We supply machine tools to shops that mill large steel and aluminium moulds. They need an enclosed five-axis milling machine that finishes a mould in one clamping.

1. We expect to sell 12 machines a year. Works cost should stay under 900,000 euros each.
2. It must cut over an area of 4.5 x 2.7 m, at heights from 0.5 to 1.45 m above the table, with a cutter 150 mm long. The spindle must turn through a full circle and tilt 110 degrees each way.
3. The table carries 6.5 t per square metre. Our customers' clamps fit 28 mm T-slots at 250 mm spacing. A crane must reach 4 m of the table's length from above.
4. The spindle gives 40 kW and 13,000 rpm and takes HSK-A100 holders. Tools weigh up to 16 kg. The machine changes at least 50 tools by itself.
5. At the end of a 250 mm cutter it withstands 800 N sideways with all axes moving, and 4,000 N with the head held.
6. Rapid traverse is 50 m/min level and 35 m/min vertically, with 3 m/s² acceleration. The head turns at 50 rpm.
7. It positions within 0.03 mm over the work area when not cutting.
8. Everything fixed to the floor fits 6.7 x 10.5 m. The control desk may swing in the front aisle. Headroom is 6.0 m, and the slab is laid for a machine of 60 t plus its workpiece.
9. Chips and coolant go to a pit across the front of the foundation.
10. The supply is 400 V, 120 kW, and air at 6 bar.
11. The operator's entrance is 2 m wide and stays locked while anything moves. Nothing may drop when the power fails.
12. The maker is a machine builder. Its cutting table takes 3.0 x 1.5 m, and its crane lifts 5 t.

## Design

**1. Loads at the cutter and in rapid traverse**

The pivot of the tilting axis lies 400 mm above the spindle nose, so a 250 mm cutter has a 0.65 m lever. Milling at 800 N needs 0.52 kN m. The tilted spindle adds about 0.3 kN m by its weight (an estimate, to be tested). Held, 4,000 N gives 2.6 kN m plus that weight.

**2. What travels and what stands**

A travelling table loses. At the brief's limits it carries 4.5 x 2.7 x 6.5 = 79 t, which needs 237 kN at 3 m/s², and it sweeps 9 m of the 10.5 m floor. A portal on legs moves those legs as well, and its rails lie down among the chips. So the table stands still, and a beam travels on two raised walls. About 8.7 t moves along X, 2.7 t along Y and 1.5 t along Z (estimates, to be weighed). The travels are 5,000, 3,000 and 1,200 mm.

**3. Driving both ends of the beam**

A ball screw 6.6 m long and 80 mm thick whirls near 500 rpm even with both ends clamped, while 50 m/min on a 40 mm lead needs 1,250 rpm. Racks are cheaper, but their wear would show in finished moulds. Linear motors win.

- X needs 8.7 x 3 = 26 kN. Four coils give 20 kN rated and 55 kN peak. Both ends are driven because the saddle shifts the load 1.5 m either way.
- Y needs 2.7 x 3 = 8.1 kN. Its coil gives 9 kN rated and 20.7 kN peak.
- Both run at 60 m/min on size 55 roller rails, read by sealed absolute scales.
- In a runaway, X brings ½ x 8,700 x 1² = 4.4 kJ, plus 5.5 kJ from the motors' push over 100 mm. Two 12 kJ buffers take it.

**4. A beam the crane can lift**

A cast box with 35 mm walls weighs about 4.4 t before ribs and feet, and needs a 5 m pattern for 12 castings a year. The beam is therefore welded from S355: 4,880 mm long, 1,000 high and 770 deep, with a 40 mm face, 20 mm plates and six ribs. It weighs about 4.1 t. Back and chords are split at mid-length to suit the cutting table, and the sawn face is split there too. Under the 2.7 t saddle group it bends about 0.02 mm over its 4.32 m span. Rail seats are milled after welding and annealing.

**5. A ram that must not drop**

The ram is a 400 mm square iron tube with 25 mm walls. Two 50 x 20 ball screws flank it, so they push evenly. Two 36 N m motors give 2 x 36 x 2π / 0.02 = 22.6 kN, about 20 kN after losses, against 4.5 kN for acceleration. Two 32 mm plungers at 95 bar lift 15.3 kN against a weight of 14.7 kN. Each motor has a spring brake.

**6. One rotary drive, used twice**

A fork head holds the spindle on both sides, but is wider beside the mould. A single arm takes one drive. Worm gears allow smaller motors but bring backlash, so turning (C) and tilting (B) use the same ungeared torque motor: 1,050 N m rated, 60 rpm, with a crossed roller bearing and a 4,000 N m brake. The five pieces made for each drive are shared, which serves the cost aim. Eight M10 screws on a 280 mm circle hold 8 x 30 kN x 0.15 x 0.14 m = 5.0 kN m by friction. The hub's eight M10 screws lie about 50 mm from their middle and hold only 1.8 kN m; whether its two pins carry the rest of 2.9 has to be worked out.

**7. Spindle speed**

At 15,000 rpm the 125 mm mean diameter of the front bearings gives 1.9 million mm/min. That calls for hybrid bearings with oil-air. The 45 kW motor sits directly on the shaft. A roller bearing at the rear lets the shaft grow.

**8. Moulds in, chips out**

Six ribbed iron table sections stand on grout. Their ribs cover about 29% of the area, so 6.5 t/m² presses on it with 0.22 MPa. Sloping guards lead chips into a trough on each side, and augers push them forward into the pit. The space before the beam stays open above for the crane. Bellows cover the guides, and a folding roof covers the rear.

**9. Sixty tools behind a shutter**

A 1,200 mm disc holds 27 tools in forks and 33 in pots. It slides 1,100 mm forward into the work area, where the spindle collects its own tool. No changer arm is needed.

**10. Lines, doors and desk**

Three energy chains feed beam, saddle and ram. The head's lines pass through the hollow ram and both hollow shafts. They twist with C, which limits it to ±200 degrees. Two doors run on guide blocks and have solenoid locks. Without steps the operator would climb their sill, half a metre high, at once. A step outside, 250 mm high, and one inside, 330 mm above the floor, halve the climb; both treads have grit in their coating. A handrail of 25 mm bar is welded to the right housing, behind the doors' path. The desk hangs on an arm with three stopped swivels, carried by a column to the floor.

**Making**

- **Sand-cast iron, machined:** walls, table, slides, saddle, ram, head arm, spindle carrier and hub. One pattern makes all six wall sections and another all six table sections, 72 of each a year. Pockets need open windows and filleted floors.
- **Cut plate:** beam, motor mounts and brackets. The motor mount is alike from above and below, so one piece serves both sides. The rail beds, 3.75 m long, must be bought cut to size.
- **Turned C45 and 42CrMo4:** rotary drives and spindle, except the bearing discs, which are cut from plate and milled.
- **Folded 2 to 5 mm sheet, powder-coated:** enclosure, covers, trays and steps, seamed to suit the cutting table.
- **Printed PA12:** the spindle's cap, which needs no mould.
- **Bought:** guides, motors, screws, bearings, scales, brakes, chains, bellows, panes, control and arm joints. The control cabinet and chillers stand apart.

**Assembly and service**

1. Level and anchor table and walls; fit beds, rails, magnets and scales.
2. Fit troughs, rear wall and magazine.
3. Run on the end slides and lower the beam onto its pins.
4. Fit the saddle, lower the ram with its screws, and fit the saddle's chain.
5. Build both rotary drives and the spindle on the bench, then bolt them under the ram.
6. Fit covers, bellows and the other two chains, then front, doors, steps and desk.

Ram and head part from their lines at one coupling plate. The magazine's back and the housing's rear panel unscrew.

**Check**

- **Volume and cost:** not costed; the parts have to be priced against 900,000 euros. Shared patterns, the repeated rotary drive, the welded beam and two-sided parts serve both.
- **Work area:** met, 5.0 x 3.0 m; a 150 mm cutter reaches 0.43 to 1.63 m.
- **Turn and tilt:** the axes meet it, ±200 and ±125 degrees. It is missed close to the walls high up, where the turned arm would touch lamps and guards; the control limits how the axes combine there. Turned inward and tilted the other way, the arm holds the cutter alike; is that enough for the buyer?
- **Table:** load met, 0.22 MPa on grout that bears over 30; slots met, 28 mm at 250 mm; the crane reaches 4.66 m with the beam at the rear.
- **Spindle and tools:** met by rating, 45 kW, 15,000 rpm and 60 tools. The holder's clamping force is to be tested. Pockets, sled and indexer have to be worked out for 60 x 16 = 960 kg.
- **Cutting force:** drives and brakes meet it, 0.82 of 1.05 kN m moving and 2.9 of 4.0 held. The hub's joint stays open, and stiffness is to be tested.
- **Speed:** met, 60 and 40 m/min and 60 rpm against 50, 35 and 50. Acceleration is met on the estimated masses.
- **Positioning:** to be tested after laser calibration.
- **Space:** met, 6.05 x 9.62 m of 6.7 x 10.5 from the outer step to the cables behind the magazine's cage, and 5.46 m of 6.0 high with the ram up.
- **Mass:** met, 50 of 60 t; the heaviest lift is 4.1 of 5 t.
- **Chips:** to be tested.
- **Supply:** the five axes at rated force and full speed, with the spindle at 45 kW, put out about 100 kW. Losses, chillers and pumps can lift that past 120 kW, so the control must cap it; the total draw is to be tested, and the air use worked out.
- **Entrance:** width met, 2.20 m beside the handrail. The locks open only when axes and spindle stand still, or by their escape release; augers, magazine and shutter must be added to that interlock.
- **Power failure:** balance and brakes hold the ram, brakes the tilted spindle (0.3 of 4.0 kN m) and the shutter, and springs the tool; to be tested.

Open points, with the changes named:

- At its lowest the ram lets the cutter's end give about 0.3 mm under 4,000 N (an estimate, to be tested), so heavy cuts belong higher up until a stiffer ram is worked out.
- With a level spindle, only narrower moulds can be cut on both long sides, and only shorter ones at both ends. A 150 mm cutter allows 3.0 - 2 x 0.55 = 1.9 m across and 5.0 - 2 x 0.55 = 3.9 m along, from 0.43 + 0.55 = 0.98 m up; is that enough too?
- A stop for a runaway ram is missed: its end pads stop it only at set-up speed; from rapid traverse, motors and brakes must. Hydraulic buffers for a runaway must replace them; their stroke has to be worked out, and whether they fit: below, the pads' 30 mm and 70 mm of spare travel leave them 100 mm of height before the cutter misses 0.5 m.
- A closed enclosure is missed: mist can leave through the open top, which is too large for an extractor alone. A roof ahead of the ram's path, shut for cutting and opened for the crane, must be added, with an extractor on the rear wall that draws air in through the strip left open for ram and head. Its air flow, and room for the folded roof when the beam is in front, have to be worked out.
- The operator still steps over the sill: it stands 250 mm above the outer step and 170 mm above the inner one, and the door locks on it add up to 80 mm. A tread that folds over sill and locks must be drawn.

The model that follows lacks the hydraulic ram buffers, the front roof, the extractor and the sill's tread. Next:

1. Draw ram buffers, front roof, extractor and sill tread; its release waits for them.
2. Get the buyer's two answers before patterns are made: a no would move the walls. Level cuts on both sides of a 2.7 m wide mould would set them 2.7 - 1.9 = 0.8 m further apart, and 6.05 + 0.8 = 6.85 m needs more floor than the 6.7 m given.

design.py (build123d, millimetres) builds the pieces and their assembly, and ends with product, the parts list, where each made piece names the folder of its shop programs. Part 1 of 7:

FILE: design.py
"""Enclosed five-axis gantry mill. The machine's X axis runs along y, its Y axis along x."""

import math
from collections import defaultdict
from contextlib import contextmanager
from functools import cache, cached_property
from itertools import accumulate, pairwise

from build123d import *


UP, DOWN, RIGHT, LEFT, BACK, FRONT = (0, 0, 1), (0, 0, -1), (1, 0, 0), (-1, 0, 0), (0, 1, 0), (0, -1, 0)
BOTH = (-1, 1)
CUT = Mode.SUBTRACT
PITCH = {5: 0.8, 6: 1, 8: 1.25, 10: 1.5, 12: 1.75, 14: 2, 16: 2, 20: 2.5, 22: 1}  # ISO 261; M22 is the fine thread of push buttons
CLEAR = {5: 5.5, 6: 6.6, 8: 9, 10: 11, 12: 13.5, 14: 15.5, 16: 17.5, 20: 22}  # ISO 273 medium holes
HEAD = {5: 8.5, 6: 10, 8: 13, 10: 16, 12: 18, 14: 21, 16: 24, 20: 30}  # ISO 4762 heads
SKIN, PLATE, HEAVY = 2, 3, 5  # folded sheet; the inside radius is one thickness
WASHER_T, CLINCH_D, GROMMET_D = 1.6, 6.4, 40
RECESS = 6  # under the head of a screw that holds a casting on the mill
DOWEL, DOWEL_IN, DOWEL_HOLE, DOWEL_SLIP, FRAME_PIN = (10, 30), 18, 24, 10.03, (20, 40)  # ISO 8734; pressed in so far, into a hole so deep; the mating hole
RAIL_PIN_IN = 24  # a pin beside a rail stays under the blocks


def row(count, pitch):
    """Evenly spaced places about zero."""
    return [(k - (count - 1) / 2) * pitch for k in range(count)]


# Travels, and where the axes stand
X_TRAVEL, Y_TRAVEL, Z_TRAVEL, B_SWING, C_SWING = 5000, 3000, 1200, 125, 200
RAM_X, RAM_Y, PIVOT_Z, B_ANGLE = -20, 2940, 1840, 37
NOSE, NOSE_GAP = 400, 580  # pivot to spindle nose; nose over the table at its lowest
TABLE_Y, TABLE_TOP, GROUT = 1300, 165, 5  # the table's front edge and top, and the grout under its ribs
X_RANGE = (TABLE_Y - RAM_Y, TABLE_Y + X_TRAVEL - RAM_Y)
Y_RANGE = (-Y_TRAVEL / 2 - RAM_X, Y_TRAVEL / 2 - RAM_X)
Z_LOW = TABLE_TOP + NOSE_GAP + NOSE - PIVOT_Z
Z_RANGE = (Z_LOW, Z_LOW + Z_TRAVEL)

# Roller guides by size: rail width and height, system height, block width and length, hole pitches along and across, block screw, rail screw
GUIDE = {55: (53, 44, 70, 140, 190, 95, 116, 12, 14), 45: (45, 38, 60, 120, 160, 80, 100, 10, 12), 35: (34, 30, 48, 100, 124, 62, 82, 10, 8)}
# The main rails are screwed at 120 and 105, twice the closest pitch that is sold, and the magnet tracks as often as their pull needs
GUIDE_H = {size: row[2] for size, row in GUIDE.items()}
BLOCK_FLANGE, GUIDE_PLAY = 20, 0.05
TRACK_T, AIR_GAP = 20, 1  # linear motors
SCALE_W, READER_H, READER_HOLES = 26, 34, (-35, 35)  # sealed optical scales
STOP_L, STOP_BAR, STOP_EYE, STOP_HOLES = 150, 120, 92, [(x, y) for x in (-35, -115) for y in (-35, 35)]  # end stops
X_BUFFER, Y_BUFFER = (250, 100), (170, 50)  # length and stroke
OILER_H, OILER_HOLES = 20, (-35, 35)  # distributors of the central lubrication

# Table
WEDGE_H = 40
TABLE_L, TABLE_W, TABLE_H, TABLE_PLATE, TABLE_RIB = 2500, 1000, TABLE_TOP - GROUT, 40, 30
SLOT_PITCH, SLOT_W, SLOT_FOOT, SLOT_NECK, SLOT_DEPTH = 250, 28, 46, 30, 50  # DIN 650 T-slot 28
SLOTS = row(4, SLOT_PITCH)
TABLE_FEET = [(x, y) for x in (-250, 250) for y in (-875, 875)]
TABLE_FOOT_Z, TABLE_FOOT_T = WEDGE_H - GROUT, 40  # the anchor pads stand between the ribs
TABLE_JACKS = [(x + math.copysign(42, x), y) for x, y in TABLE_FEET]  # beside each anchor screw, in its well
TREAD_W, TREAD_D, TREAD_GAP = 2740, 1080, 60  # T-nuts go into the slots through the gap

# Walls and X axis
WALL_IN, WALL_Y = 1950, 700
WALL_L, WALL_T, WALL_H, WALL_SKIN, WALL_RIM, WALL_RIB = 2500, 490, 2120, 35, 38, 28
WALL_END = WALL_Y + 3 * WALL_L
WALL_MIDS = [WALL_Y + (k + 0.5) * WALL_L for k in range(3)]
WALL_BAYS = (-830, 0, 830)
WALL_FEET = [(x, y) for x in (110, 400) for y in (-1000, 0, 1000)]
WALL_TIES = (350, 1770)
MODULE = WALL_L / 2  # pitch of side panels and chip guards
PANEL_HOLES = [(y, z) for y in (-500, 500) for z in (19, WALL_H - 19)]
GUARD_HOLES, GUARD_Z = row(4, 300), 905
LAMP_HOLES, LAMP_Z = (-500, 500), 2080
SENSOR_Y, SENSOR_HOLES = 1130, (1990, 2070)
SENSORS = {side: {"Probe receiver": WALL_MIDS[1] + SENSOR_Y} for side in BOTH}
SENSORS[1]["Work camera"] = WALL_MIDS[2] - SENSOR_Y
REAR_SCREW_Y, REAR_SCREW_Z = 22, (500, 1700)
BED_X, BED_W, BED_L, BED_T = 2160, 600, 1.5 * WALL_L, 79
BED_Z = WEDGE_H + WALL_H + BED_T
BED_SCREW_X, BED_END_HOLES = (-100, 100), (-150, 150)
X_RAIL_X, X_RAIL_L, X_TRACK_W, X_TRACK_L, X_SCALE_X, X_COIL_L = 200, 7200, 220, 6600, 285, 700
X_RAIL_HOLES, X_TRACK_HOLES = row(60, 120), row(22, 300)
X_RAIL_PINS = [(s * (X_RAIL_X - (GUIDE[55][0] + DOWEL[0]) / 2), y) for s in BOTH for y in row(6, 1320)]  # each rail is pushed against a row of pins
SPLICE_Z, SPLICE_HOLES = 2275, [(y * 30, z * 125) for y in BOTH for z in BOTH]  # the screws at the fascia's seams
FASCIA_X, FASCIA_HOLES, LEDGE_L, LEDGE_HOLES = 255, row(4, 750), 2100, row(4, 600)
X_SCALE_HOLES = (-3250, -1250, 1250, 3250)
X_MID = WALL_Y + BED_L
SLIDE_L, SLIDE_SOLE, SLIDE_WALL, SLIDE_BLOCKS = 1700, 44, 28, 690
SLIDE_Y, SLIDE_Z = X_MID - sum(X_RANGE) / 2, BED_Z + GUIDE_H[55]
X_STOP = (X_TRAVEL + SLIDE_L) / 2 + X_BUFFER[0]
X_COILS, X_COIL_PORTS, X_PORT_Z, X_OILER = (-400, 400), (-24, 24), 45, (X_RAIL_X, -350)
SLIDE_PINS = [(X_RAIL_X - (GUIDE[55][3] + DOWEL[0]) / 2, s * SLIDE_BLOCKS + y, 0) for s in BOTH for y in (-45, 45)]  # datum of the blocks on one rail

# Crossbeam and Y axis
BEAM_END, BEAM_Y, BEAM_D, BEAM_Z, BEAM_H = 2440, RAM_Y + 530, 770, 2770, 1000
BEAM_FACE, BEAM_LAND, BEAM_WALL, BEAM_RIB, BEAM_CAP = 40, 5, 20, 15, 30  # the lands stand proud of the milled seats
BEAM_HALF, BEAM_MID = BEAM_END - BEAM_CAP, BEAM_Z + BEAM_H / 2
BEAM_RIBS = (-1900, -1200, -400, 400, 1200, 1900)
BEAM_WINDOWS, CHORD_Y, LEAD_Y = (-405, 345), BEAM_Y + (BEAM_FACE + BEAM_D) / 2, 200
FOOT_W, FOOT_L, FOOT_T, FOOT_Y = 560, BEAM_D + 120, 36, BEAM_Y + BEAM_D / 2
FOOT_HOLES = [(x, s * (FOOT_L / 2 - 28)) for x in (-200, 0, 200) for s in BOTH]
FOOT_PINS = [(s * 100, s * (FOOT_L / 2 - 28)) for s in BOTH]
SLIDE_H = BEAM_Z - FOOT_T - SLIDE_Z
SLIDE_HOLDS = [(x * 190, FOOT_Y - SLIDE_Y + y * 300, 0) for x in BOTH for y in BOTH]
Y_RAIL_Z, Y_RAIL_L, Y_TRACK_W, Y_TRACK_L, Y_SCALE_Z, Y_SCALE_L, Y_COIL_L = 380, 4020, 340, 3840, 250, 3400, 800
Y_RAIL_HOLES, Y_TRACK_HOLES, Y_SCALE_HOLES = row(34, 120), row(16, 240), row(4, 1060)
Y_SHOULDER = Y_RAIL_Z - GUIDE[55][0] / 2
Y_SEATS = [(-Y_SHOULDER - 62, -Y_SHOULDER), (-275, 275), (Y_SHOULDER, Y_SHOULDER + 62)]  # for the rails, and for track, scale and stops
FACE_HOLDS = [(x, s * 315) for x in (200, 870, 1540, 2210) for s in BOTH]  # hold the face on the mill
Y_COIL_PORTS, Y_PORT_Z = (-210, -182, -158), 57  # lead and water
COVER_IN, COVER_Y, COVER_Z, COVER_TOP, COVER_LIP = 2170, BEAM_Y - 215, 2750, 3875, 75
COVER_HOLES = [(y, z) for y in (-320, 320) for z in (-400, -100)]
COWL, COWL_W, COWL_L, COWL_H, COWL_LIP = (2303, COVER_Y + 158), 264, 300, 28, 18  # over the right cover
BRACKET_HOLES = [(y, z) for y in (-340, -280) for z in (100, 420)]
BEAM_PORT = (-60, 300, 180)  # cable way in the beam's ends: y, z, diameter

# Guards and bellows
GUARD_IN, GUARD_OUT, GUARD_LOW, GUARD_T, FASCIA_IN = 1790, 2470, 2115, 6, 1785
GUARD_LINE = [(GUARD_OUT, 2470), (GUARD_OUT, 2735), (GUARD_IN, 2555), (GUARD_IN, GUARD_LOW)]
VENT, VENT_W, VENT_H = (1990, 2465), 165, 125
VENT_HOLES = [(x * 75, z * 55) for x in BOTH for z in BOTH]
BLANK, BLANK_W, BLANK_H, BLANK_HOLES = (2180, VENT[1]), 180, 140, [(x * 78, z * 58) for x in BOTH for z in BOTH]  # the cover beside the vent
GUARD_PLUGS, GUARD_TAB = [(2265, 2595), (2375, 2595), (2375, 2535), (2400, 2405)], (GUARD_OUT + 14, 2660)
X_PLEAT, X_PLEATS, Y_PLEAT, Y_PLEATS, FABRIC, PLEAT_FRAME = 55, 60, 40, 46, 3, 5
GUARD_SCREWS = [(x, 2555 + (x - GUARD_IN) * 180 / 680 - 30) for x in (1960, 2120, 2280, 2435)] + [(GUARD_IN + 28, z) for z in (2200, 2530)]
PEDESTAL_HOLES = [(x, 2530) for x in (2100, 2300)]
ROOF_W, ROOF_Z, ROOF_BAR, ROOF_SCREW = 3560, 2470, (60, 10), GUARD_IN + 28
Y_BELLOWS = [(BEAM_Y + 10, 3820), (COVER_Y + 15, 3820), (COVER_Y + 15, 2780), (BEAM_Y - 70, 2780)]
Y_BELLOWS_SCREWS = (3120, 3480)

# Saddle and Z axis; x and y count from the ram's centre line
RAM_W, RAM_WALL, RAM_TOP, RAM_END = 400, 25, 4680, 35
SADDLE_W, SADDLE_D, SADDLE_Z, SADDLE_TOP, SADDLE_WALL = 900, 200, 2690, 4000, 34
SADDLE_Y, SADDLE_H = RAM_W / 2 + GUIDE_H[45], SADDLE_TOP - SADDLE_Z
SADDLE_HOLDS = [(x * 245, SADDLE_Y + SADDLE_D, SADDLE_H / 2 + z * 425) for x in BOTH for z in BOTH]
Y_BLOCKS, Y_STOP = (-330, 330), (Y_TRAVEL + SADDLE_W) / 2 + Y_BUFFER[0]
Z_RAIL_X, Z_RAIL_L, Z_BLOCKS, Z_READER, Z_SCALE_L = 140, 2340, (2940, 3880), 3560, 1400
Z_RAIL_HOLES, Z_SCALE_HOLES = row(22, 105), (-650, 650)
Z_RAIL_PINS = [(Z_RAIL_X - (GUIDE[45][0] + DOWEL[0]) / 2, z) for z in row(4, 700)]  # datum of the right rail
SADDLE_PINS = {BACK: [(x + u, SADDLE_Y + SADDLE_D, BEAM_MID - SADDLE_Z - Y_RAIL_Z + (GUIDE[55][3] + DOWEL[0]) / 2) for x in Y_BLOCKS for u in (-45, 45)],
               FRONT: [(Z_RAIL_X + (GUIDE[45][3] + DOWEL[0]) / 2, SADDLE_Y, z - SADDLE_Z + v) for z in Z_BLOCKS for v in (-40, 40)]}  # datum of the lower and the right blocks
SADDLE_OILER = (-70, 360)
Z_RAIL_Z, Z_SCALE_Z = sum(Z_BLOCKS) / 2 - sum(Z_RANGE) / 2, Z_READER - sum(Z_RANGE) / 2
SCREW_X, SCREW_D, LEAD, JOURNAL, NUT_D, NUT_L, NUT_FLANGE = 305, 50, 20, 30, 75, 100, 18
Z_BUFFER, Z_BUFFER_X, Z_BUFFER_HOLES = (30, 140, 30), 73, (-28, 28)  # its size, and its place from the screw
LUG_L, LUG_W, LUG_H, LUG_LEG, LUG_DROP, LUG_ROOT = 195, 150, 50, 35, 90, RAM_W / 2 - SCREW_X
LUG_BOLTS, LUG_ROWS, LUG_PINS = (-55, 55), (LUG_H / 2, -68), [(-22, -40), (22, -40)]
LUG_Z = SADDLE_Z + Z_BUFFER[2] - Z_LOW
NUT_HOLES = [(46.5 * math.cos(math.radians(a)), 46.5 * math.sin(math.radians(a))) for a in (30, 150, 210, 330)]
MOUNT_IN, MOUNT_OUT, MOUNT_FRONT, MOUNT_H, MOUNT_BORE, MOUNT_SEAT, MOUNT_NECK = 215, 402, -100, 149, 110, 60, 64
MOUNT_COVER_X, MOUNT_COVER_HOLES = (MOUNT_IN + MOUNT_OUT) / 2, [(x * 78, z * 60) for x in BOTH for z in BOTH]
MOUNT_BOLTS = [(x, SADDLE_Y + y) for x in (260, 360) for y in (45, 155)]
MOTOR_W, MOTOR_L, MOTOR_HOLES = 150, 335, [(x * 58, y * 58) for x in BOTH for y in BOTH]
THRUST_H, THRUST_PCD, TOE_T, TOE_BORE = 34, 88, 29, 61.96  # a press fit for the NU206
BALANCE, BALANCE_D, BALANCE_L, ROD_D, OVERRUN = (248, 160), 52, 1290, 32, 20  # the plungers have room for the buffers' stroke
ACCUMULATOR, ACCUMULATOR_D, ACCUMULATOR_L = (370, 170), 120, 1100
YOKE_T, YOKE_H, YOKE_SEAT, YOKE_EAR, YOKE_BOLTS = 60, 95, 25, 60, (-90, 90)
NOSE_APEX, NOSE_R, NOSE_ARC, NOSE_EAR, NOSE_LOW, NOSE_TOP, NOSE_SLOPE = -340, 520, 32, 40, 2680, 3935, 38
CHEEK_Y, CHEEK_TOP, CHEEK_SCREWS = -110, 3995, (2870, 3370, 3870)
HOOD_Y, HOOD_FLAT, HOOD_LOW, HOOD_BROW, HOOD_TOP = -270, 135, 3400, 4815, 4888
HOOD_SCREWS = [(-155, z) for z in (3500, 4050, 4600)]
HATCH_W, HATCH_H, HATCH_Z = 210, 480, 4545
HATCH_HOLES = [(x, z) for x in (-88, 88) for z in (-220, 0, 220)]
STIFFENER, STIFFENER_Z, STIFFENER_HOLES = (30, 10), 4195, [(x, 0) for x in row(3, 88)]

# Rotary drive, the same for C and B; z counts inward from the output face
FLANGE_D, FLANGE_PCD, SHAFT_D, SHAFT_BORE, SHAFT_END = 316, 280, 160, 90, 290
FLANGE_HOLES = [(s * FLANGE_PCD / 2 * math.cos(math.radians(a)), FLANGE_PCD / 2 * math.sin(math.radians(a))) for s in BOTH for a in (-24, -8, 8, 24)]
FLANGE_PINS = [(0, s * FLANGE_PCD / 2) for s in BOTH]
RING_OD, RING_T, RING_IN_PCD, RING_OUT_PCD, RING_SINK = 295, 35, 184, 270, 11
DISC_D, DISC_Z, DISC_T, DISC_PCD = 400, 30, 59, 375
DISC_BACK, RING_SEAT = DISC_Z + DISC_T, RING_OD + 0.15
JACKET_D, JACKET_PCD, JACKET_END, STATOR_D, STATOR_BORE, STATOR_L, STATOR_PCD = 344, 327, 300, 310, 240, 200, 280
CAP_T, CLAMP_T, CLAMP_BORE, HUB_Z, HUB_END, HUB_PCD, ROTOR_PCD = 20, 22, 200, 296, 354, 125, 220
CLAMP_END, CLAMP_D, SPIGOT, SPIGOT_PLAY = JACKET_END + CAP_T + CLAMP_T, 304, 4, 0.04  # disc, jacket, cap and clamp centre one another
JACKET_LOW, STATOR_END, CAP_RIM = DISC_BACK - SPIGOT, JACKET_END - SPIGOT, JACKET_END + CAP_T + SPIGOT
DISC_PINS = [(s * DISC_PCD / 2, 0) for s in BOTH]
SCANNER_HOLES, RING_SCREWS = [(115, -18), (115, 18)], 12
STATOR_WAYS = {"lead": (18, 60), "water in": (13, 240), "water out": (13, 300)}  # through cap and clamp: diameter and angle

# Head; sizes count from the pivot
C_FACE, B_FACE, PILOT = 395, 145, 5
RAM_Z = PIVOT_Z + C_FACE + DISC_BACK
DRUM_D, DRUM_Z, ARM_WALL, ARM_FACE, ARM_BACK = 490, 295, 20, B_FACE + DISC_BACK, 570
ARM_FRONT_ROW, ARM_BACK_ROW = (DRUM_D / 2, DRUM_Z + 8, 70), (205, 255, 110)  # half width, top, corner radius
FLANGE_HOLDS, NECK_HOLDS = [FLANGE_HOLES[k] for k in (0, 3, 4, 7)], [(x * 120, B_FACE + PILOT, 205) for x in BOTH]  # hold the castings on the mill
ARM_COVER_HOLES = [(0, -190), (-190, 20), (190, 20), (0, 245)]
CARRIER_W, CARRIER_BEVEL, CARRIER_LOW, CARRIER_TOP, CARRIER_BORE, CARRIER_PCD, HUB_D = 230, 55, -320, 20, 190, 208, 340
CARRIER_LAND, HUB_POCKET, HUB_FLOOR, HUB_SCREWS = 120, 220, B_FACE - 11, [(x * 45, z) for x in BOTH for z in (-22, -43, -64, -85)]
HUB_DOWELS, HOSE_Y, HOSE_GROOVE, HOSE_SEAL = [(x * 45, CARRIER_W / 2, -140) for x in BOTH], CARRIER_W / 2 + 6, 28, (-95, -65)
NOSE_HOSES, HEAD_WAY, HEAD_WAY_Z = {6: 8, -6: 4}, (90, 60, 20), 75  # place and diameter of each hose; the window from hub to cap
SHIELD_D, SHIELD_T, NOSE_D, NOSE_PCD, NOSE_SEAT = 226, 12, 176, 163, -377
FRONT_BEARING, REAR_BEARING, REAR_SEAT = (100, 150, 24), (70, 110, 20), -10  # 7020 and N1014
ROTOR_SEAT, SPINDLE_BORE, RELEASE_PCD, RELEASE_TOP = 90, 40, 126, 200
HSK_GAUGE, HSK_GAUGE_AT, HSK_L, HSK_BORE, HSK_FLANGE, HSK_FLANGE_T, HSK_SLOT = 75, 10, 50, 53, 100, 29, (20, 10)  # HSK-A100, DIN 69893; the drive slots' width and depth
HSK_D = HSK_GAUGE + HSK_GAUGE_AT / 10  # the 1:10 taper at the face
HSK_DEPTH, GRIPPER_DEPTH, SPINDLE_STEP, SPINDLE_END = HSK_L + 2, 96, CARRIER_LOW + 15, 50
KEY_SEAT, KEY_RING_L, KEY_H, GRIPPER_D, GRIPPER_GROOVE = 70.5, 18, 11, 62, (68, 75, 87)  # the groove's diameter and depths
HSK_CAVITY, HSK_FLOOR, HSK_SHOULDER, CLAW_D = 63, 2, 30, 58  # the shoulder's depth at the bore
CONE, CONE_ANGLE, CONE_NECK, HOOK_LAND, RELEASE = (40, 16), 18, 22, (29, 82), 10  # diameters and depths on the drawbar, and its stroke
TAPER_END = 10 * (HSK_D - KEY_SEAT)
THROAT, SPRING_SEAT, SPRING_L, ROD, NOSE_LIP = 25, -250, 296, 20, 4
SPINDLE_SEATS = (FRONT_BEARING[0] + 0.02, ROTOR_SEAT + 0.08, REAR_BEARING[0] + 0.01)
SLEEVE_BORE, SHIELD_SEAT, ROTOR_LOW, STATOR_TOP = FRONT_BEARING[0] - 0.04, REAR_BEARING[1] - 0.01, -275, -18

# Front of the enclosure
FRONT_LEFT, FRONT_RIGHT, FRONT_H, FRONT_D, TRIM = -2510, 3535, 2290, 690, 45
LEAN, BULGE = 10, (-240, 620)
GROOVE_LOW, GROOVE_HIGH, SKIRT_LOW, KICK_H, BROW_Z = 400, 500, 70, 240, 2160
BAY = 1075  # three panels of one width, butt-welded
SKIN_LEFT, SKIN_RIGHT = FRONT_LEFT + 2 * PLATE, FRONT_RIGHT - 2 * PLATE
BAYS = [SKIN_LEFT, SKIN_RIGHT - 2 * BAY, SKIN_RIGHT - BAY]
SKIRT_SEAMS = (-1296, 1568)
SILL_LEFT, SILL_Y, SILL_W, SILL_WALL = -2420, -50, GROOVE_HIGH - GROOVE_LOW, 8
HOUSING_RIBS = (-2300, BAYS[0] + BAY - HEAVY, BAYS[1], BAYS[2] - HEAVY / 2, 2885, 3330)
SILL_L = FRONT_RIGHT - PLATE - SILL_LEFT
STEP_X, STEP_L, STEP_HOLES = 230, 2260, row(6, 420)  # the steps' middle and length, across the open entrance
OUTER_STEP, OUTER_STEP_Y, INNER_STEP = (400, 250), -190, (300, 330)  # depth and height; the doors' aprons pass 29 behind the outer one
HANDRAIL_D, HANDRAIL_OFF, HANDRAIL_L, HANDRAIL_AT = 25, 75, 800, (80, 850)
ACCENT_X, ACCENT_W = FRONT_LEFT + TRIM + 1, 490
SLOT_X, SLOT_Z = -2200, (194, 237)
SLOT_HATCH_HOLES = [(x, 115) for x in (15, 265, 515)] + [(15, 20)]

# Doors; for each pair the left one comes first
DOOR_SEAM, DOOR_GAP, DOOR_OFF = -215, 2, 56
DOOR_LOW, DOOR_BAND, DOOR_FACE_LOW, DOOR_FACE_TOP = 170, BULGE[1], 708, 2183
DOOR_TOP, DOOR_EDGE = FRONT_H + GUIDE_H[35], {"top": 1750, "band": 1640, "corner": 1600, "foot": 1470}
DOOR_TRAVEL, DOOR_RIBS, DOOR_PLAY = (-700, 1700), ((-1455, -368), (-62, 1455)), 6  # shut, the outer ribs stand over the housings and close the gap
HANGER_W, HANGER_BAR, HANGER_T, HANGER_R = 160, 320, 8, 12  # its neck passes between the housings when the door is hung
DOOR_BLOCKS = [(a + (HANGER_BAR + HEAVY) / 2, b - (HANGER_BAR + HEAVY) / 2) for a, b in DOOR_RIBS]  # each hanger lies against a rib
DOOR_OVERRUN, DOOR_STOP, DOOR_STOP_W, DOOR_STOP_OFF, DOOR_STOP_EYE, DOOR_STOP_HOLES = 20, 50, 76, 48, 38, (-30, 30)
LOCKS, LOCK_OFF, LOCK_L, LOCK_H, LOCK_HOLES = (DOOR_BLOCKS[0][1], DOOR_BLOCKS[1][0]), 88, 130, 30, (-15, 15)  # each sits on the stop of an inner block
TOP_RAIL_Y, TOP_BLOCKS, TOP_RAIL_INSET = 400, (-1680, 1700), 55
GRIP_W, GRIP_Z, GRIP_D, GRIP_BAR = 116, (840, 1882), 48, (50, 22)
WINDOW = ([(-412, 840), (-412, 1886), (-801, 1886), (-901, 1957), (-1320, 1957), (-1320, 910), (-1025, 910), (-928, 840)],
          [(-20, 840), (953, 840), (1047, 908), (1344, 908), (1344, 1957), (469, 1957), (369, 1886), (-20, 1886)])
SIGHT, SIGHT_Z, PANE_T = ((-1267, -412), (-20, 1293)), (961, 1831), 10

# Rear wall, chip handling and tool magazine
REAR_Y, REAR_H, REAR_SEAMS, REAR_FLANGE = WALL_MIDS[2], 2375, (-1105, 535), 38  # panels that the laser and the brake take
REAR_TIES = [k * REAR_H / 2 + z for k in range(2) for z in (250, 950)]
REAR_HATCH, REAR_HATCH_W, REAR_HATCH_H, REAR_HATCH_HOLES = (1575, 2280), 330, 160, [(x * 150, z * 65) for x in BOTH for z in BOTH]
SHUTTER_X, SHUTTER_Z, SHUTTER_LIFT, SHUTTER_DRIVE = (560, 1820), (590, 1308), 740, (1890, 1480)
AUGER_X, AUGER_Z, AUGER_D, AUGER_LEAD, AUGER_TURNS, AUGER_HUB, AUGER_PIN = 1660, 84, 150, 300, 21, 80, 88
AUGER_HOLES = [(x, z) for x in (-62, 62) for z in (-55, 110)]
TROUGH = [(WALL_IN, 940), (WALL_IN, 860), (AUGER_X + 80, 0), (AUGER_X - 80, 0), (1.5 * TABLE_W + 1, TABLE_TOP - 10)]
LINER, LINER_L, AUGER_PLATE, AUGER_PLATE_T = (140, 6), 2075, (260, 240), 10
MAG_X, MAG_Y, MAG_STROKE, STAND_Y, STAND_L, STAND_W, STAND_H = 1190, 7680, 1100, 7950, 1800, 500, 560
MAG_BED_T, MAG_RAIL_X, MAG_RAIL_L, MAG_RAIL_HOLES, MAG_BLOCKS = 20, 180, 1760, row(6, 320), (570, 1020)
SLED_T, INDEXER_H, CAROUSEL_D, CAROUSEL_T = 50, 400, 1200, 20  # 30 clear of each side of the hatch
FORKS, POTS = ((550, 27),), ((420, 20), (290, 13))  # radius and count of the rings of pockets
POCKET_D, POCKET_BORE, POCKET_SEAT, POCKET_EAR, NOZZLE_SLOT = 96, 88, 6, 66, (130, 110, 16)  # the slot's angle, reach and width
POT_EAR, FORK_EAR = 45, 135  # where the screw lies
CAGE_W, CAGE_L, CAGE_H, CAGE_GAP, CAGE_FLANGE = 1340, 1880, 1400, 20, 32  # the guard round the magazine; cables pass under it
CAGE_Y, CAGE_SCREWS = REAR_Y + 65 + CAGE_L / 2, (100, 700, 1300)
INDEXER_HOLES, INDEXER_PCD = [(x * 110, y * 110) for x in BOTH for y in BOTH], 160
RODLESS_W, RODLESS_CAR, RODLESS_END, RODLESS_HOLES, END_SWITCH = 70, 160, 40, (-55, 55), (26, 26)
SHUTTER_HOOD_TOP = 2100

# Cable chains
CHAIN_CHEEK, CHAIN_BAR, CHAIN_FOOT = 10, 6, 80  # side plates, cross bars, and from an end's pin to its screws
X_CHAIN_X, X_CHAIN_W, X_CHAIN_H, X_CHAIN_TOP = 2780, 500, 100, 3700
TRAY_Y, TRAY_L, TRAY_W, TRAY_Z, TRAY_LEGS = 3240, 2980, 590, 2630, (-1350, 1350)
TRAY_HOLES, BOX_HOLES = (-268, 268), [(x, z) for x in (-50, 50) for z in (900, 1400)]
LEG_TUBE, LEG_PLATE = (160, 80, 8), 10
X_CHAIN_SCREWS = [(x, X_CHAIN_TOP - 72) for x in (-200, 200)]
BRACKET_Y, BRACKET_TOP, BRACKET_OUT = BEAM_Y + 10, 3785, 3100
Z_CHAIN_W, Z_CHAIN_H = 550, 85
Z_CHAIN_SCREWS = [(35, y) for y in (-200, 200)]
CHAIN_ARM_L, CHAIN_ARM_W = 1080, 250
PLUG_Y, PLUG_L, PLUG_HOLES = 330, 120, [(x * 90, y * 78) for x in BOTH for y in BOTH]  # the head's coupling, along the chain arm
Y_CHAIN_W, Y_CHAIN_H, Y_CHAIN_Y, Y_CHAIN_SCREWS = 200, 60, BEAM_Y + BEAM_D + 130, (-50, 50)  # behind the beam
Y_TRAY_X, Y_TRAY_W, Y_TRAY_Z, Y_TRAY_HOLES = (-1900, 450), 250, 3330, (300, 1150, 1850)
Y_ARM_X, Y_ARM_W, Y_ARM_Z, Y_ARM_OFF, Y_FOOT_T, Y_FOOT_HOLES = 325, 180, 3880, 40, 10, [(x * 70, z) for x in BOTH for z in (-55, 90)]
DOOR_CHAIN_Y, DOOR_CHAIN_Z, DOOR_CHAIN_R, DOOR_CHAIN_X = 300, 2395, 100, (1820, 2710, 2450)

# Pendant and its arm
POST, ELBOW, DROP, ARM_Z, TUBE, SOCKET = (3130, FRONT_D - 60), (2220, -80), (1940, -1830), 2680, 100, 124
ELBOW_RISE = 50
FOREARM_Z = ARM_Z + ELBOW_RISE
POST_W, POST_D, POST_TOP, PLINTH_W, PLINTH_H = 270, 140, 2585, 500, 120
COLUMN, COLUMN_WALL, COLUMN_FOOT, COLUMN_CAP, CAP_W = 120, 8, 25, 20, 240  # it stands on the floor inside the right housing
POST_BOLTS, POST_SCREWS = [(x * 95, y * 45) for x in BOTH for y in BOTH], (-60, 60)
BACK_SCREWS, EARTH_STUD, COLUMN_WAYS, BACK_PORT = [(x, z) for x in (-30, 30) for z in (400, 2000)], (0, 150), (1500, 1560, 1620), (-130, 1200)  # from the column's middle
SWIVEL_RANGE = {"post": (-5, 60), "elbow": (-30, 50), "pendant": (-90, 90)}  # at all three stops the desk stays 330 off the doors
SWIVEL_PCD, TUBE_START, TUBE_WALL, SOCKET_L, LONG_SOCKET = 148, 80, 6, 70, 110
DESK_W, DESK_TOP, DESK_PLATE = 515, 1770, 10
DESK = [(90, 0), (-175, 0), (-345, -585), (-790, -855), (-790, -1000), (-600, -1000), (-120, -640)]
PANEL_W, PANEL_T = 440, 4
PANELS = {"screen": (1, 238, 426), "machine": (1, 520, 134), "keyboard": (2, 262, 466)}  # face, middle along it, height
CUBBY_W, CUBBY_H, CUBBY_D = 430, 110, 110
CORD_R, CORD_PITCH, CORD_BEND, CORD_COIL = 19, 20, 395, (870, 440)
HANDLE_D, HANDLE_OFF, SIDE_HANDLE, LOW_HANDLE = 30, 65, 520, 390
BOARD_W, BOARD_H, BOARD_T, BOARD_HOLES, SPACER = 120, 70, 1.6, [(x * 52, y * 27) for x in BOTH for y in BOTH], 20
BOARD_SUPPLY, BOARD_LAMPS, BOARD_EDGE = -36, (-10, 10, 30), 28  # its columns of terminals, and their rows
CONTACT_L = 40  # a push button's depth behind the panel
TOWER, BUTTONS = (-185, -60), {"Stop button": (-184, -18), "Start button": (135, 19), "Off button": (135, -23)}


def facing(point, out):
    """A place whose z axis points out of a face."""
    return Plane(origin=point, z_dir=out).location


def circle(pcd, count, z=0, start=0):
    """Points evenly spaced on a bolt circle."""
    turns = [math.radians(start + 360 * k / count) for k in range(count)]
    return [(pcd / 2 * math.cos(a), pcd / 2 * math.sin(a), z) for a in turns]


def level(points, z):
    return [(x, y, z) for x, y in points]


def front_view(y):
    """The plane for an outline in x and z; it is extruded toward the viewer."""
    return Plane.XZ.offset(-y)


def side_view(x):
    return Plane.YZ.offset(x)


def facet(a, b):
    """The plane through two points (y, z) of a side profile: x runs across, y from a to b, z out to the front."""
    along = Vector(0, b[0] - a[0], b[1] - a[1]).normalized()
    return Plane(origin=(0, *a), x_dir=RIGHT, z_dir=Vector(RIGHT).cross(along))


def beside(points, gap, closed=False):
    """The line that runs gap to the left of a polyline; gap may be a list with a value for each edge."""
    corners = [Vector(p) for p in points]
    ways = [(b - a).normalized() for a, b in zip(corners, corners[1:] + corners[:closed])]
    gaps = gap if isinstance(gap, list) else [gap] * len(ways)
    moved = []
    for k, corner in enumerate(corners):
        i, j = (k - 1, k) if closed else (max(k - 1, 0), min(k, len(ways) - 1))
        sine, left = ways[i].cross(ways[j]).Z, Vector(-ways[i].Y, ways[i].X)
        slip = (gaps[i] * ways[i].dot(ways[j]) - gaps[j]) / sine if abs(sine) > 1e-9 else 0
        moved.append(tuple(corner + left * gaps[i] + ways[i] * slip)[:2])
    return moved


def outline(plane, points, radius=0):
    with BuildSketch(plane) as sketch:
        Polygon(*points, align=None)
        if radius:
            fillet(sketch.vertices(), radius)
    return sketch.sketch


def rounded(plane, centres, width, height, radius):
    with BuildSketch(plane) as sketch:
        with Locations(*centres):
            RectangleRounded(width, height, radius)
    return sketch.sketch


def cored(sketch, depth, radius=8):
    """Pockets in a casting, with fillets round their floors and roofs."""
    with BuildPart() as cores:
        extrude(sketch, depth)
        fillet(cores.faces().filter_by(Plane(sketch.faces()[0])).edges(), radius)
    add(cores.part, mode=CUT)


def strip(plane, points, t, radius=None):
    """The section of folded sheet: one face runs through the points, the metal lies to its left."""
    other, radius = beside(points, t), radius or t
    with BuildSketch(plane) as sketch:
        Polygon(*points, *other[::-1], align=None)
        for k in range(1, len(points) - 1):
            before, corner, after = (Vector(p) for p in points[k - 1:k + 2])
            outer, inner = (points[k], other[k]) if (corner - before).cross(after - corner).Z > 0 else (other[k], points[k])
            fillet(sketch.vertices().sort_by_distance(outer)[0], radius + t)
            fillet(sketch.vertices().sort_by_distance(inner)[0], radius)
    return sketch.sketch


def tray(plane, points, t, flanges):
    """A sheet with an anticlockwise outline, and flanges folded up from the numbered edges: (leg,) or (leg, lip)."""
    base = beside(points, [2 * t * (k in flanges) for k in range(len(points))], closed=True)
    extrude(outline(plane, base), t, dir=plane.z_dir)
    for k, (leg, *lip) in flanges.items():
        a, b = plane.from_local_coords(base[k]), plane.from_local_coords(base[(k + 1) % len(base)])
        way = (b - a).normalized()
        section = Plane(origin=b - way * t, x_dir=way.cross(plane.z_dir), z_dir=-way)
        extrude(strip(section, [(-1, 0), (2 * t, 0), (2 * t, leg), *[(2 * t - v, leg) for v in lip]], t), (b - a).length - 2 * t, dir=-way)


def block(x, y, z, mode=Mode.ADD):
    """A box between limits; a single number is a width about zero."""
    spans = [sorted(v) if isinstance(v, tuple) else (-v / 2, v / 2) for v in (x, y, z)]
    with Locations(tuple(sum(v) / 2 for v in spans)):
        Box(*(b - a for a, b in spans), mode=mode)


def bosses(d, points, out, height, mode=Mode.ADD):
    with Locations(*[facing(p, out) for p in points]):
        Cylinder(d / 2, height, align=(Align.CENTER, Align.CENTER, Align.MIN), mode=mode)


def holes(d, points, out, depth):
    """Holes sunk into a face that looks toward out. A tapped hole is drawn at its thread's diameter."""
    bosses(d, points, -Vector(out), depth, CUT)


def sunk_holes(screw, points, out, depth):
    """Counterbored holes for socket screws; the head seats its height and 2 below the face."""
    holes(CLEAR[screw], points, out, depth)
    holes(HEAD[screw] + 1, points, out, screw + 2)


def holding_holes(points, out, depth):
    """For the screws that hold a casting on the mill; their heads lie in cored recesses, under the face that is cut."""
    holes(CLEAR[8], points, out, depth)
    holes(30, points, out, RECESS)


def turn(points, mode=Mode.ADD):
    """Revolves a section of (diameter, z) points about z."""
    revolve(outline(Plane.XZ, [(d / 2, z) for d, z in points]), Axis.Z, mode=mode)


def collar(bore, d, z0, z1, edge=0.5):
    """A plain ring with broken edges."""
    turn([(bore + 2 * edge, z0), (d - 2 * edge, z0), (d, z0 + edge), (d, z1 - edge), (d - 2 * edge, z1), (bore + 2 * edge, z1), (bore, z1 - edge), (bore, z0 + edge)])


# ---------------------------------------------------------------- Standard parts and guides

@cache
def cap_screw(d, length):
    """ISO 4762."""
    with BuildPart() as part:
        turn([(0, -length), (d - 1.2, -length), (d, 0.6 - length), (d, 0), (HEAD[d], 0), (HEAD[d], 0.9 * d), (HEAD[d] - 0.2 * d, d), (0, d)])
        with BuildSketch(Plane.XY.offset(d)):
            RegularPolygon(0.41 * d, 6, major_radius=False)
        extrude(amount=-0.55 * d, mode=CUT)
    return part.part


@cache
def button_screw(d, length):
    """ISO 7380."""
    head, high = {5: 9.5, 6: 10.5, 8: 14, 10: 17.5}[d], 0.55 * d
    with BuildPart() as part:
        turn([(0, -length), (d - 1.2, -length), (d, 0.6 - length), (d, 0), (head, 0), (head, 0.15 * high), (0.8 * head, 0.65 * high), (0.8 * d, high), (0, high)])
        with BuildSketch(Plane.XY.offset(high)):
            RegularPolygon(0.31 * d, 6, major_radius=False)
        extrude(amount=-0.6 * high, mode=CUT)
    return part.part


@cache
def nut(d):
    """ISO 4032."""
    flats, high = {5: (8, 4.7), 6: (10, 5.2), 8: (13, 6.8), 12: (18, 10.8), 20: (30, 18)}[d]
    with BuildPart() as part:
        with BuildSketch():
            RegularPolygon(flats / 2, 6, major_radius=False)
            Circle(d / 2, mode=CUT)
        extrude(amount=high)
    return part.part


@cache
def make_washer_m6():
    """ISO 7089."""
    with BuildPart() as part:
        turn([(6.4, 0), (12, 0), (12, WASHER_T), (6.4, WASHER_T)])
    return part.part


@cache
def make_clinch_nut_m5():
    """Its body stands on z = 0, and its shank goes into the sheet."""
    with BuildPart() as part:
        turn([(5, -0.9), (CLINCH_D, -0.9), (CLINCH_D, 0), (8.7, 0), (8.7, 2), (5, 2)])
    return part.part


@cache
def make_grommet():
    """For sheet that lies under z = 0."""
    with BuildPart() as part:
        turn([(32, 2.2), (48, 2.2), (48, 0), (GROMMET_D, 0), (GROMMET_D, -SKIN), (48, -SKIN), (48, -SKIN - 2.2), (32, -SKIN - 2.2)])
    return part.part


def dowel_pin(d, length):
    """ISO 8734, at the top of its m6 limits; its lead lies on z = 0."""
    r, lead, upright = (d + 0.015) / 2, 2, (Align.CENTER, Align.CENTER, Align.MIN)
    with BuildPart() as pin:
        with Locations((0, 0, lead)):
            Cylinder(r, length - lead, align=upright)
        fillet(pin.edges().sort_by(Axis.Z)[-1], 0.08 * d)
        Cone(r - lead * math.tan(math.radians(15)), r, lead, align=upright)
    return pin.part


@cache
def make_dowel_pin():
    return dowel_pin(*DOWEL)


@cache
def make_frame_pin():
    return dowel_pin(*FRAME_PIN)


@cache
def make_oil_distributor():
    """Meters a shot of oil to each of its outlets"""
    with BuildPart() as part:
        extrude(rounded(Plane.XY, [(0, 0)], 90, 40, 3), OILER_H)
        sunk_holes(6, [(x, 0, OILER_H) for x in OILER_HOLES], UP, OILER_H)
    return part.part


def rail_section(size, play=0):
    w, h = GUIDE[size][0] / 2 + play, GUIDE[size][1]
    half = [(w, 0), (w, 0.4 * h), (w - 0.12 * h, 0.52 * h), (w - 0.12 * h, 0.62 * h), (w, 0.74 * h), (w, 0.9 * h), (w - 0.1 * h, h + play)]
    return outline(Plane.YZ, half + [(-y, z) for y, z in half[::-1]])


def rail(size, length, screws):
    """A profile rail along x, its underside on z = 0."""
    height, screw = GUIDE[size][1], GUIDE[size][8]
    with BuildPart() as part:
        extrude(rail_section(size), length / 2, both=True)
        sunk_holes(screw, [(x, 0, height) for x in screws], UP, height)
    return part.part


def block_holes(size, z=0):
    along, across = GUIDE[size][5:7]
    return [(x * along / 2, y * across / 2, z) for x in BOTH for y in BOTH]


def guide_block(size, length=None, tapped=False):
    """A flanged block as it sits on its rail."""
    _, _, top, width, usual, along, across, screw, _ = GUIDE[size]
    body = across - HEAD[screw] - 2
    with BuildPart() as part:
        block(along + 40, width, (top - BLOCK_FLANGE, top))
        block(along + 40, body, (8, top))
        block(length or usual, body - 2, (8, top - 2))  # end caps with their wipers
        extrude(rail_section(size, GUIDE_PLAY), usual, both=True, mode=CUT)
        holes(screw if tapped else CLEAR[screw], block_holes(size, top), UP, BLOCK_FLANGE)
    return part.part


@cache
def make_roller_block():
    return guide_block(55)


@cache
def make_ram_block():
    return guide_block(45)


@cache
def make_light_block():
    return guide_block(35, tapped=True)


@cache
def make_rail_clamp():
    with BuildPart() as part:
        add(guide_block(55, length=150))
        for side in BOTH:  # spring packs with their air pistons
            bosses(28, [(75, side * 41, 54)], RIGHT, 70)
    return part.part


def track_holes(width, screws, z=0):
    return [(x, s * (width / 2 - 15), z) for x in screws for s in BOTH]


def magnet_track(length, width, screws):
    with BuildPart() as part:
        block(length, width, (0, TRACK_T - 8))
        block(length - 10, width - 60, (0, TRACK_T))  # magnets under a stainless cover
        holes(CLEAR[8], track_holes(width, screws, TRACK_T), UP, TRACK_T)
    return part.part


def coil_holes(length, width, z=0):
    return [(x, y * (width / 2 - 45), z) for x in row(4, length / 4) for y in BOTH]


def motor_coil(length, width, ports, out):
    """The potted primary as it hangs over its track, with the keyed socket for its lead and its water couplings."""
    low, top = TRACK_T + AIR_GAP, GUIDE_H[55]
    with BuildPart() as part:
        extrude(rounded(Plane.XY.offset(low), [(0, 0)], length, width, 8), top - low)
        bosses(23, ports, out, 15)
        sunk_holes(12, coil_holes(length, width, low), DOWN, top - low)
    return part.part


def linear_scale(length, gap, screws):
    height = gap - READER_H - 1
    with BuildPart() as part:
        block(length, SCALE_W, (0, height))
        chamfer(part.edges().filter_by(Axis.X).group_by(Axis.Z)[-1], 3)
        sunk_holes(6, [(x, 0, height) for x in screws], UP, height)
    return part.part


@cache
def make_scale_reader():
    """Its mounting face lies on z = 0."""
    with BuildPart() as part:
        extrude(rounded(Plane.XY, [(0, 0)], 100, SCALE_W, 4), -READER_H)
        sunk_holes(6, [(x, 0, -READER_H) for x in READER_HOLES], DOWN, READER_H)
    return part.part


def ball_ring(size, inner):
    bore, outside, width = size
    pitch, play = (bore + outside) / 2, -0.1 if inner else 0.1
    seat = bore if inner else outside
    race = [(pitch + play, width), (pitch + play, 0.7 * width), (pitch + 4 + play, width / 2), (pitch + play, 0.3 * width), (pitch + play, 0)]
    with BuildPart() as part:
        turn([(seat - 10 * play, 0), (seat, 0.5), (seat, width - 0.5), (seat - 10 * play, width), *race])
    return part.part


def hydraulic_buffer(length, stroke):
    """Its stroke lies beyond the travel, and stops the axis from full speed against the motors' peak force."""
    body, button = length - stroke - 15, length - 15
    with BuildPart() as part:
        turn([(0, -25), (20, -25), (20, 0), (64, 0), (64, body), (20, body), (20, button), (40, button), (40, length), (0, length)])
    return part.part


@cache
def make_end_buffer():
    return hydraulic_buffer(*X_BUFFER)


@cache
def make_saddle_buffer():
    return hydraulic_buffer(*Y_BUFFER)


@cache
def make_ram_buffer():
    """A pad on a steel base. It gives 12 before any hard parts meet, and stops the ram at set-up speed; from rapid traverse the motors and their brakes do."""
    width, length, height = Z_BUFFER
    with BuildPart() as part:
        extrude(rounded(Plane.XY, [(0, 0)], width, length, 4), height)
        holes(CLEAR[6], [(0, y, height) for y in Z_BUFFER_HOLES], UP, height)
        holes(HEAD[6] + 2, [(0, y, height) for y in Z_BUFFER_HOLES], UP, height - 4)
    return part.part


@cache
def make_door_buffer():
    """A shock absorber with its lock nut behind the stop."""
    nose = DOOR_STOP + DOOR_STOP_OFF
    with BuildPart() as part:
        turn([(0, -10), (14, -10), (14, nose - 1), (12, nose), (0, nose)])
        with BuildSketch():
            RegularPolygon(8.5, 6, major_radius=False)
        extrude(amount=-6)
    return part.part


@cache
def make_door_stop():
    """A length of square bar across the sill; the buffer looks toward +x"""
    with BuildPart() as part:
        block(DOOR_STOP, DOOR_STOP_W, (0, DOOR_STOP))
        holes(14, [(DOOR_STOP / 2, 0, DOOR_STOP_EYE)], RIGHT, DOOR_STOP)
        holes(CLEAR[8], [(0, y, DOOR_STOP) for y in DOOR_STOP_HOLES], UP, DOOR_STOP)
        holes(6, [(0, y, DOOR_STOP) for y in LOCK_HOLES], UP, 16)
    return part.part


@cache
def make_stop_block():
    """A length of square bar; the buffer looks toward +x."""
    with BuildPart() as part:
        block((-STOP_L, 0), STOP_BAR, (0, STOP_BAR))
        holes(CLEAR[16], level(STOP_HOLES, STOP_BAR), UP, STOP_BAR)
        holes(20, [(0, 0, STOP_EYE)], RIGHT, 40)
    return part.part


def rodless_holes(stroke, z=0):
    return [(s * (stroke + RODLESS_CAR + RODLESS_END) / 2, 0, z) for s in BOTH]


def switch_seats(stroke):
    """Where an end switch goes into each cap of a cylinder, and the way out."""
    return [((s * ((stroke + RODLESS_CAR) / 2 + RODLESS_END), *END_SWITCH), (s, 0, 0)) for s in BOTH]


def rodless_barrel(stroke):
    """A flat rodless air cylinder with its own guide; the cushioned end caps stop the carriage, whose spring brake grips the guide when the air fails."""
    run, top = stroke + RODLESS_CAR, GUIDE_H[35]
    with BuildPart() as part:
        extrude(rail_section(35), run / 2, both=True)
        block(run, RODLESS_W, (0, 7))
        for side in BOTH:
            block((side * run / 2, side * (run / 2 + RODLESS_END)), RODLESS_W, (0, top - 4))
        sunk_holes(8, rodless_holes(stroke, top - 4), UP, top)
        for mouth, out in switch_seats(stroke):
            holes(12, [mouth], out, RODLESS_END)
    return part.part


@cache
def make_end_switch():
    """z = 0 under its lock nut; its face stands 1 short of the carriage"""
    with BuildPart() as part:
        turn([(0, 1 - RODLESS_END), (12, 1 - RODLESS_END), (12, 18), (0, 18)])
        with BuildSketch():
            RegularPolygon(8.5, 6, major_radius=False)
        extrude(amount=4)
    return part.part


@cache
def make_cylinder_carriage():
    top = GUIDE_H[35]
    with BuildPart() as part:
        block(RODLESS_CAR, RODLESS_W, (8, top))
        extrude(rail_section(35, GUIDE_PLAY), RODLESS_CAR, both=True, mode=CUT)
        holes(8, [(x, 0, top) for x in RODLESS_HOLES], UP, 16)
    return part.part


def pleats(plane, line, depth, count, length):
    """Pleated fabric along the plane's normal, folded to the left of a line, with a flat frame at each end."""
    band = lambda at, a, b: outline(plane.offset(at), beside(line, a) + beside(line, b)[::-1])
    step = (length - 2 * PLEAT_FRAME - 2) / (2 * count)
    folds = [band(PLEAT_FRAME + 1 + k * step, k % 2 * (depth - FABRIC), k % 2 * (depth - FABRIC) + FABRIC) for k in range(2 * count + 1)]
    loft([band(0, 0, depth), band(PLEAT_FRAME, 0, depth), *folds, band(length - PLEAT_FRAME, 0, depth), band(length, 0, depth)], ruled=True)

class Chain:
    """An energy chain. Its place is the pin of the fixed end, with x toward the loop; end is the moving end's pin in x and z, before which some links lie level."""

    def __init__(self, width, height, pitch, radius, count, level_links, place, end):
        self.width, self.height, self.pitch, self.count, self.place, self.end = width, height, pitch, count, place, Vector(end)
        self.turn, self.knee = 2 * math.degrees(math.asin(pitch / 2 / radius)), count - level_links - 3

    def headings(self, loop, top):
        """The links lie flat up to the loop, turn until they head to the top angle, and level out over three joints."""
        return [min(max((k - loop) * self.turn, 0), top) + (180 - top) * min(max((k - self.knee) / 3, 0), 1) for k in range(self.count + 1)]

    def pins(self, headings):
        return list(accumulate((Vector(self.pitch, 0).rotate(Axis.Z, h) for h in headings[:-1]), initial=Vector(0, 0)))

    def shape(self, shift=(0, 0)):
        """The headings with which the last pin reaches the moving end."""
        loop, top, tip = self.count / 3, 160, lambda a, b: self.pins(self.headings(a, b))[-1]
        for _ in range(30):
            here = tip(loop, top)
            miss = self.end + Vector(shift) - here
            if miss.length < 1e-6:
                break
            u, v = (tip(loop + 1e-4, top) - here) * 1e4, (tip(loop, top + 1e-4) - here) * 1e4
            slip, swing = miss.cross(v).Z / u.cross(v).Z, u.cross(miss).Z / u.cross(v).Z
            share = 1 / max(1, abs(slip) / 2, abs(swing) / 15)
            loop, top = loop + share * slip, top + share * swing
        return self.headings(loop, top)

    def bends(self, shift=(0, 0)):
        return [b - a for a, b in pairwise(self.shape(shift))]

    @cached_property
    def places(self):
        """Of each link, and last of the moving end."""
        headings = self.shape()
        return [self.place * Pos(pin.X, 0, pin.Y) * Rot(0, -h, 0) for pin, h in zip(self.pins(headings), headings)]

    def cheeks(self, outer, pin, reach, neighbour=None):
        """Both side plates of one layer, from a pin to x = reach: the outer ones have the holes, the inner ones the pins."""
        out = self.width / 2 - (0 if outer else CHAIN_CHEEK + 0.2)
        for side in BOTH:
            with BuildSketch(front_view(side * (out - CHAIN_CHEEK / 2)), mode=Mode.PRIVATE) as plate:
                Polygon(*[(x, z * self.height / 2) for x, z in ((pin, -1), (reach, -1), (reach, 1), (pin, 1))][::1 if reach > pin else -1], align=None)
                with Locations((pin, 0)):
                    Circle(self.height / 2)
                if neighbour is not None:
                    with Locations((neighbour, 0)):
                        Circle(self.height / 2 + 0.5, mode=CUT)
            extrude(plate.sketch, CHAIN_CHEEK / 2, both=True)
            bosses(30 + 0.2 * outer, [(pin, side * (out - CHAIN_CHEEK * outer), 0)], (0, side, 0), CHAIN_CHEEK, CUT if outer else Mode.ADD)

    def link(self):
        middle, half = self.pitch / 2, 0.14 * self.pitch
        with BuildPart() as part:
            self.cheeks(True, 0, middle + half, self.pitch)
            self.cheeks(False, self.pitch, middle - half, 0)
            for side in BOTH:
                block((middle - half, middle + half), self.width, (side * self.height / 2, side * (self.height / 2 - CHAIN_BAR)))
        return part.part

    def bracket(self, moving, screws, width):
        """An end with a flat foot; the moving one lies upside down."""
        side, low = 1 if moving else -1, -self.height / 2
        with BuildPart() as part:
            self.cheeks(moving, 0, side * (CHAIN_FOOT + 20))
            block((side * (CHAIN_FOOT - 20), side * (CHAIN_FOOT + 20)), width, (low, low + CHAIN_BAR))
            holes(CLEAR[8], [(side * CHAIN_FOOT, y, low) for y in screws], DOWN, CHAIN_BAR)
        return part.part

# ---------------------------------------------------------------- Table, walls and X guides

@cache
def make_levelling_wedge():
    with BuildPart() as part:
        extrude(rounded(Plane.XY, [(0, 0)], 140, 200, 10), WEDGE_H / 2)
        extrude(rounded(Plane.XY, [(0, 0)], 120, 150, 10), WEDGE_H)
        holes(20, [(0, 0, WEDGE_H)], UP, WEDGE_H)
    return part.part


@cache
def make_anchor_pad():
    """Takes a table foot's anchor screw and the tip of its jack screw"""
    with BuildPart() as part:
        extrude(rounded(Plane.XY, [(0, 0)], 140, 140, 10), WEDGE_H)
        holes(20, [(0, 0, WEDGE_H)], UP, WEDGE_H)
    return part.part


@cache
def make_table_section():
    """A ribbed floor plate; each T-slot runs in a rib of its own. It is levelled from above by its jack screws, and then grouted."""
    bay, below = (TABLE_L - TABLE_RIB) / 4, Plane.XY.offset(-10)
    with BuildPart() as part:
        block(TABLE_W, TABLE_L, (0, TABLE_H))
        cells = [(x, (k - 1.5) * bay) for x in (-SLOT_PITCH, 0, SLOT_PITCH) for k in range(4)]
        cored(rounded(below, cells, SLOT_PITCH - 90, bay - TABLE_RIB, 20), TABLE_H - TABLE_PLATE + 10)
        cored(rounded(below, [(x, y) for x in SLOTS for _, y in cells[:4]], 46, bay - TABLE_RIB, 20), TABLE_H - SLOT_DEPTH - 18)
        cored(rounded(below, [(s * (TABLE_W / 2 - 50), y) for s in BOTH for _, y in cells[:4]], 50, bay - TABLE_RIB, 20), TABLE_H - TABLE_PLATE + 10)
        extrude(rounded(Plane.XY.offset(TABLE_FOOT_Z), TABLE_FEET, SLOT_PITCH - 80, 110, 4), TABLE_H - TABLE_FOOT_Z - 10)  # feet, under wells for the anchor screws
        extrude(rounded(Plane.XY.offset(TABLE_FOOT_Z + TABLE_FOOT_T), TABLE_FEET, 130, 60, 25), TABLE_H, mode=CUT)
        for x in SLOTS:
            block((x - SLOT_W / 2, x + SLOT_W / 2), TABLE_L, (TABLE_H - SLOT_DEPTH, TABLE_H), CUT)
            block((x - SLOT_FOOT / 2, x + SLOT_FOOT / 2), TABLE_L, (TABLE_H - SLOT_DEPTH, TABLE_H - SLOT_NECK), CUT)
        holes(CLEAR[20], level(TABLE_FEET, TABLE_FOOT_Z), DOWN, TABLE_FOOT_T)
        holes(20, level(TABLE_JACKS, TABLE_FOOT_Z), DOWN, TABLE_FOOT_T)
    return part.part


@cache
def make_wall_section():
    """Its closed face, at x = 0, looks into the work area."""
    wide, high = (WALL_L - 2 * WALL_RIM - 2 * WALL_RIB) / 3, (WALL_H - 2 * WALL_RIM - 2 * WALL_RIB) / 3
    cells = [(j * (wide + WALL_RIB), WALL_H / 2 + k * (high + WALL_RIB)) for j in (-1, 0, 1) for k in (-1, 0, 1)]
    with BuildPart() as part:
        block((0, WALL_T), WALL_L, (0, WALL_H))
        cored(rounded(side_view(WALL_SKIN), cells, wide, high, 12), WALL_T)
        holes(CLEAR[20], level(WALL_FEET, 0), DOWN, WALL_RIM)
        holes(60, level(WALL_FEET, WALL_H), UP, WALL_H - 100)  # cored, in line with the anchor screws
        holes(CLEAR[20], [(BED_X - WALL_IN + x, y, WALL_H) for x in BED_SCREW_X for y in WALL_BAYS[::2]], UP, WALL_RIM)
        for side in BOTH:
            holes(CLEAR[20], [(WALL_T / 2, side * WALL_L / 2, z) for z in WALL_TIES], (0, side, 0), WALL_RIM)
        holes(6, [(WALL_T, s * MODULE / 2 + y, z) for s in BOTH for y, z in PANEL_HOLES], RIGHT, 18)
        fittings = [(s * MODULE / 2 + y, GUARD_Z) for s in BOTH for y in GUARD_HOLES] + [(y, LAMP_Z) for y in LAMP_HOLES]
        fittings += [(s * SENSOR_Y, z) for s in BOTH for z in SENSOR_HOLES] + [(s * REAR_SCREW_Y, z) for s in BOTH for z in REAR_SCREW_Z]
        holes(8, [(0, y, z - WEDGE_H) for y, z in fittings], LEFT, 24)
    return part.part


@cache
def make_rail_bed():
    """Half a wall's length; y counts from the wall's middle, z down from the ground top."""
    ahead = lambda values: [v for v in values if v > 0]
    with BuildPart() as part:
        block(BED_W, (0, BED_L), (-BED_T, 0))
        holes(14, [(s * X_RAIL_X, y, 0) for s in BOTH for y in ahead(X_RAIL_HOLES)], UP, 32)
        holes(8, [(x, y, 0) for y, x, _ in track_holes(X_TRACK_W, ahead(X_TRACK_HOLES))], UP, 22)
        holes(6, [(s * X_SCALE_X, y, 0) for s in BOTH for y in ahead(X_SCALE_HOLES)], UP, 18)
        holes(16, [(across, X_STOP - back, 0) for back, across in STOP_HOLES], UP, 36)
        holes(20, [(x, y, -BED_T) for x in BED_SCREW_X for y in ahead(k * WALL_L + v for k in (0, 1) for v in WALL_BAYS[::2])], DOWN, 42)
        holes(8, [(x, BED_L, -BED_T / 2) for x in BED_END_HOLES], BACK, 22)
        holes(DOWEL[0], [(x, y, 0) for x, y in X_RAIL_PINS if y > 0], UP, RAIL_PIN_IN + 6)
        holes(8, [(s * FASCIA_X, y, -BED_T) for s in BOTH for y in ahead(mid + v for mid in row(3, WALL_L) for v in FASCIA_HOLES)], DOWN, 20)
        for side in BOTH:
            holes(8, [(side * BED_W / 2, y, -BED_T / 2) for y in ahead(mid + v for mid in row(3, LEDGE_L) for v in LEDGE_HOLES)], (side, 0, 0), 20)
    return part.part


@cache
def make_x_rail():
    return rail(55, X_RAIL_L, X_RAIL_HOLES)


@cache
def make_x_magnet_track():
    return magnet_track(X_TRACK_L, X_TRACK_W, X_TRACK_HOLES)


@cache
def make_x_coil():
    return motor_coil(X_COIL_L, X_TRACK_W, [(-X_COIL_L / 2, y, X_PORT_Z) for y in X_COIL_PORTS], LEFT)


@cache
def make_x_scale():
    return linear_scale(X_TRACK_L, GUIDE_H[55], X_SCALE_HOLES)


def on_guard(points, y=0):
    """Points (x, z) of the right wall's guard, from the top of its rail bed."""
    return [(x - BED_X, y, z - BED_Z) for x, z in points]


def guard_section(points):
    return [(x - BED_X, z - BED_Z) for x, z in points]
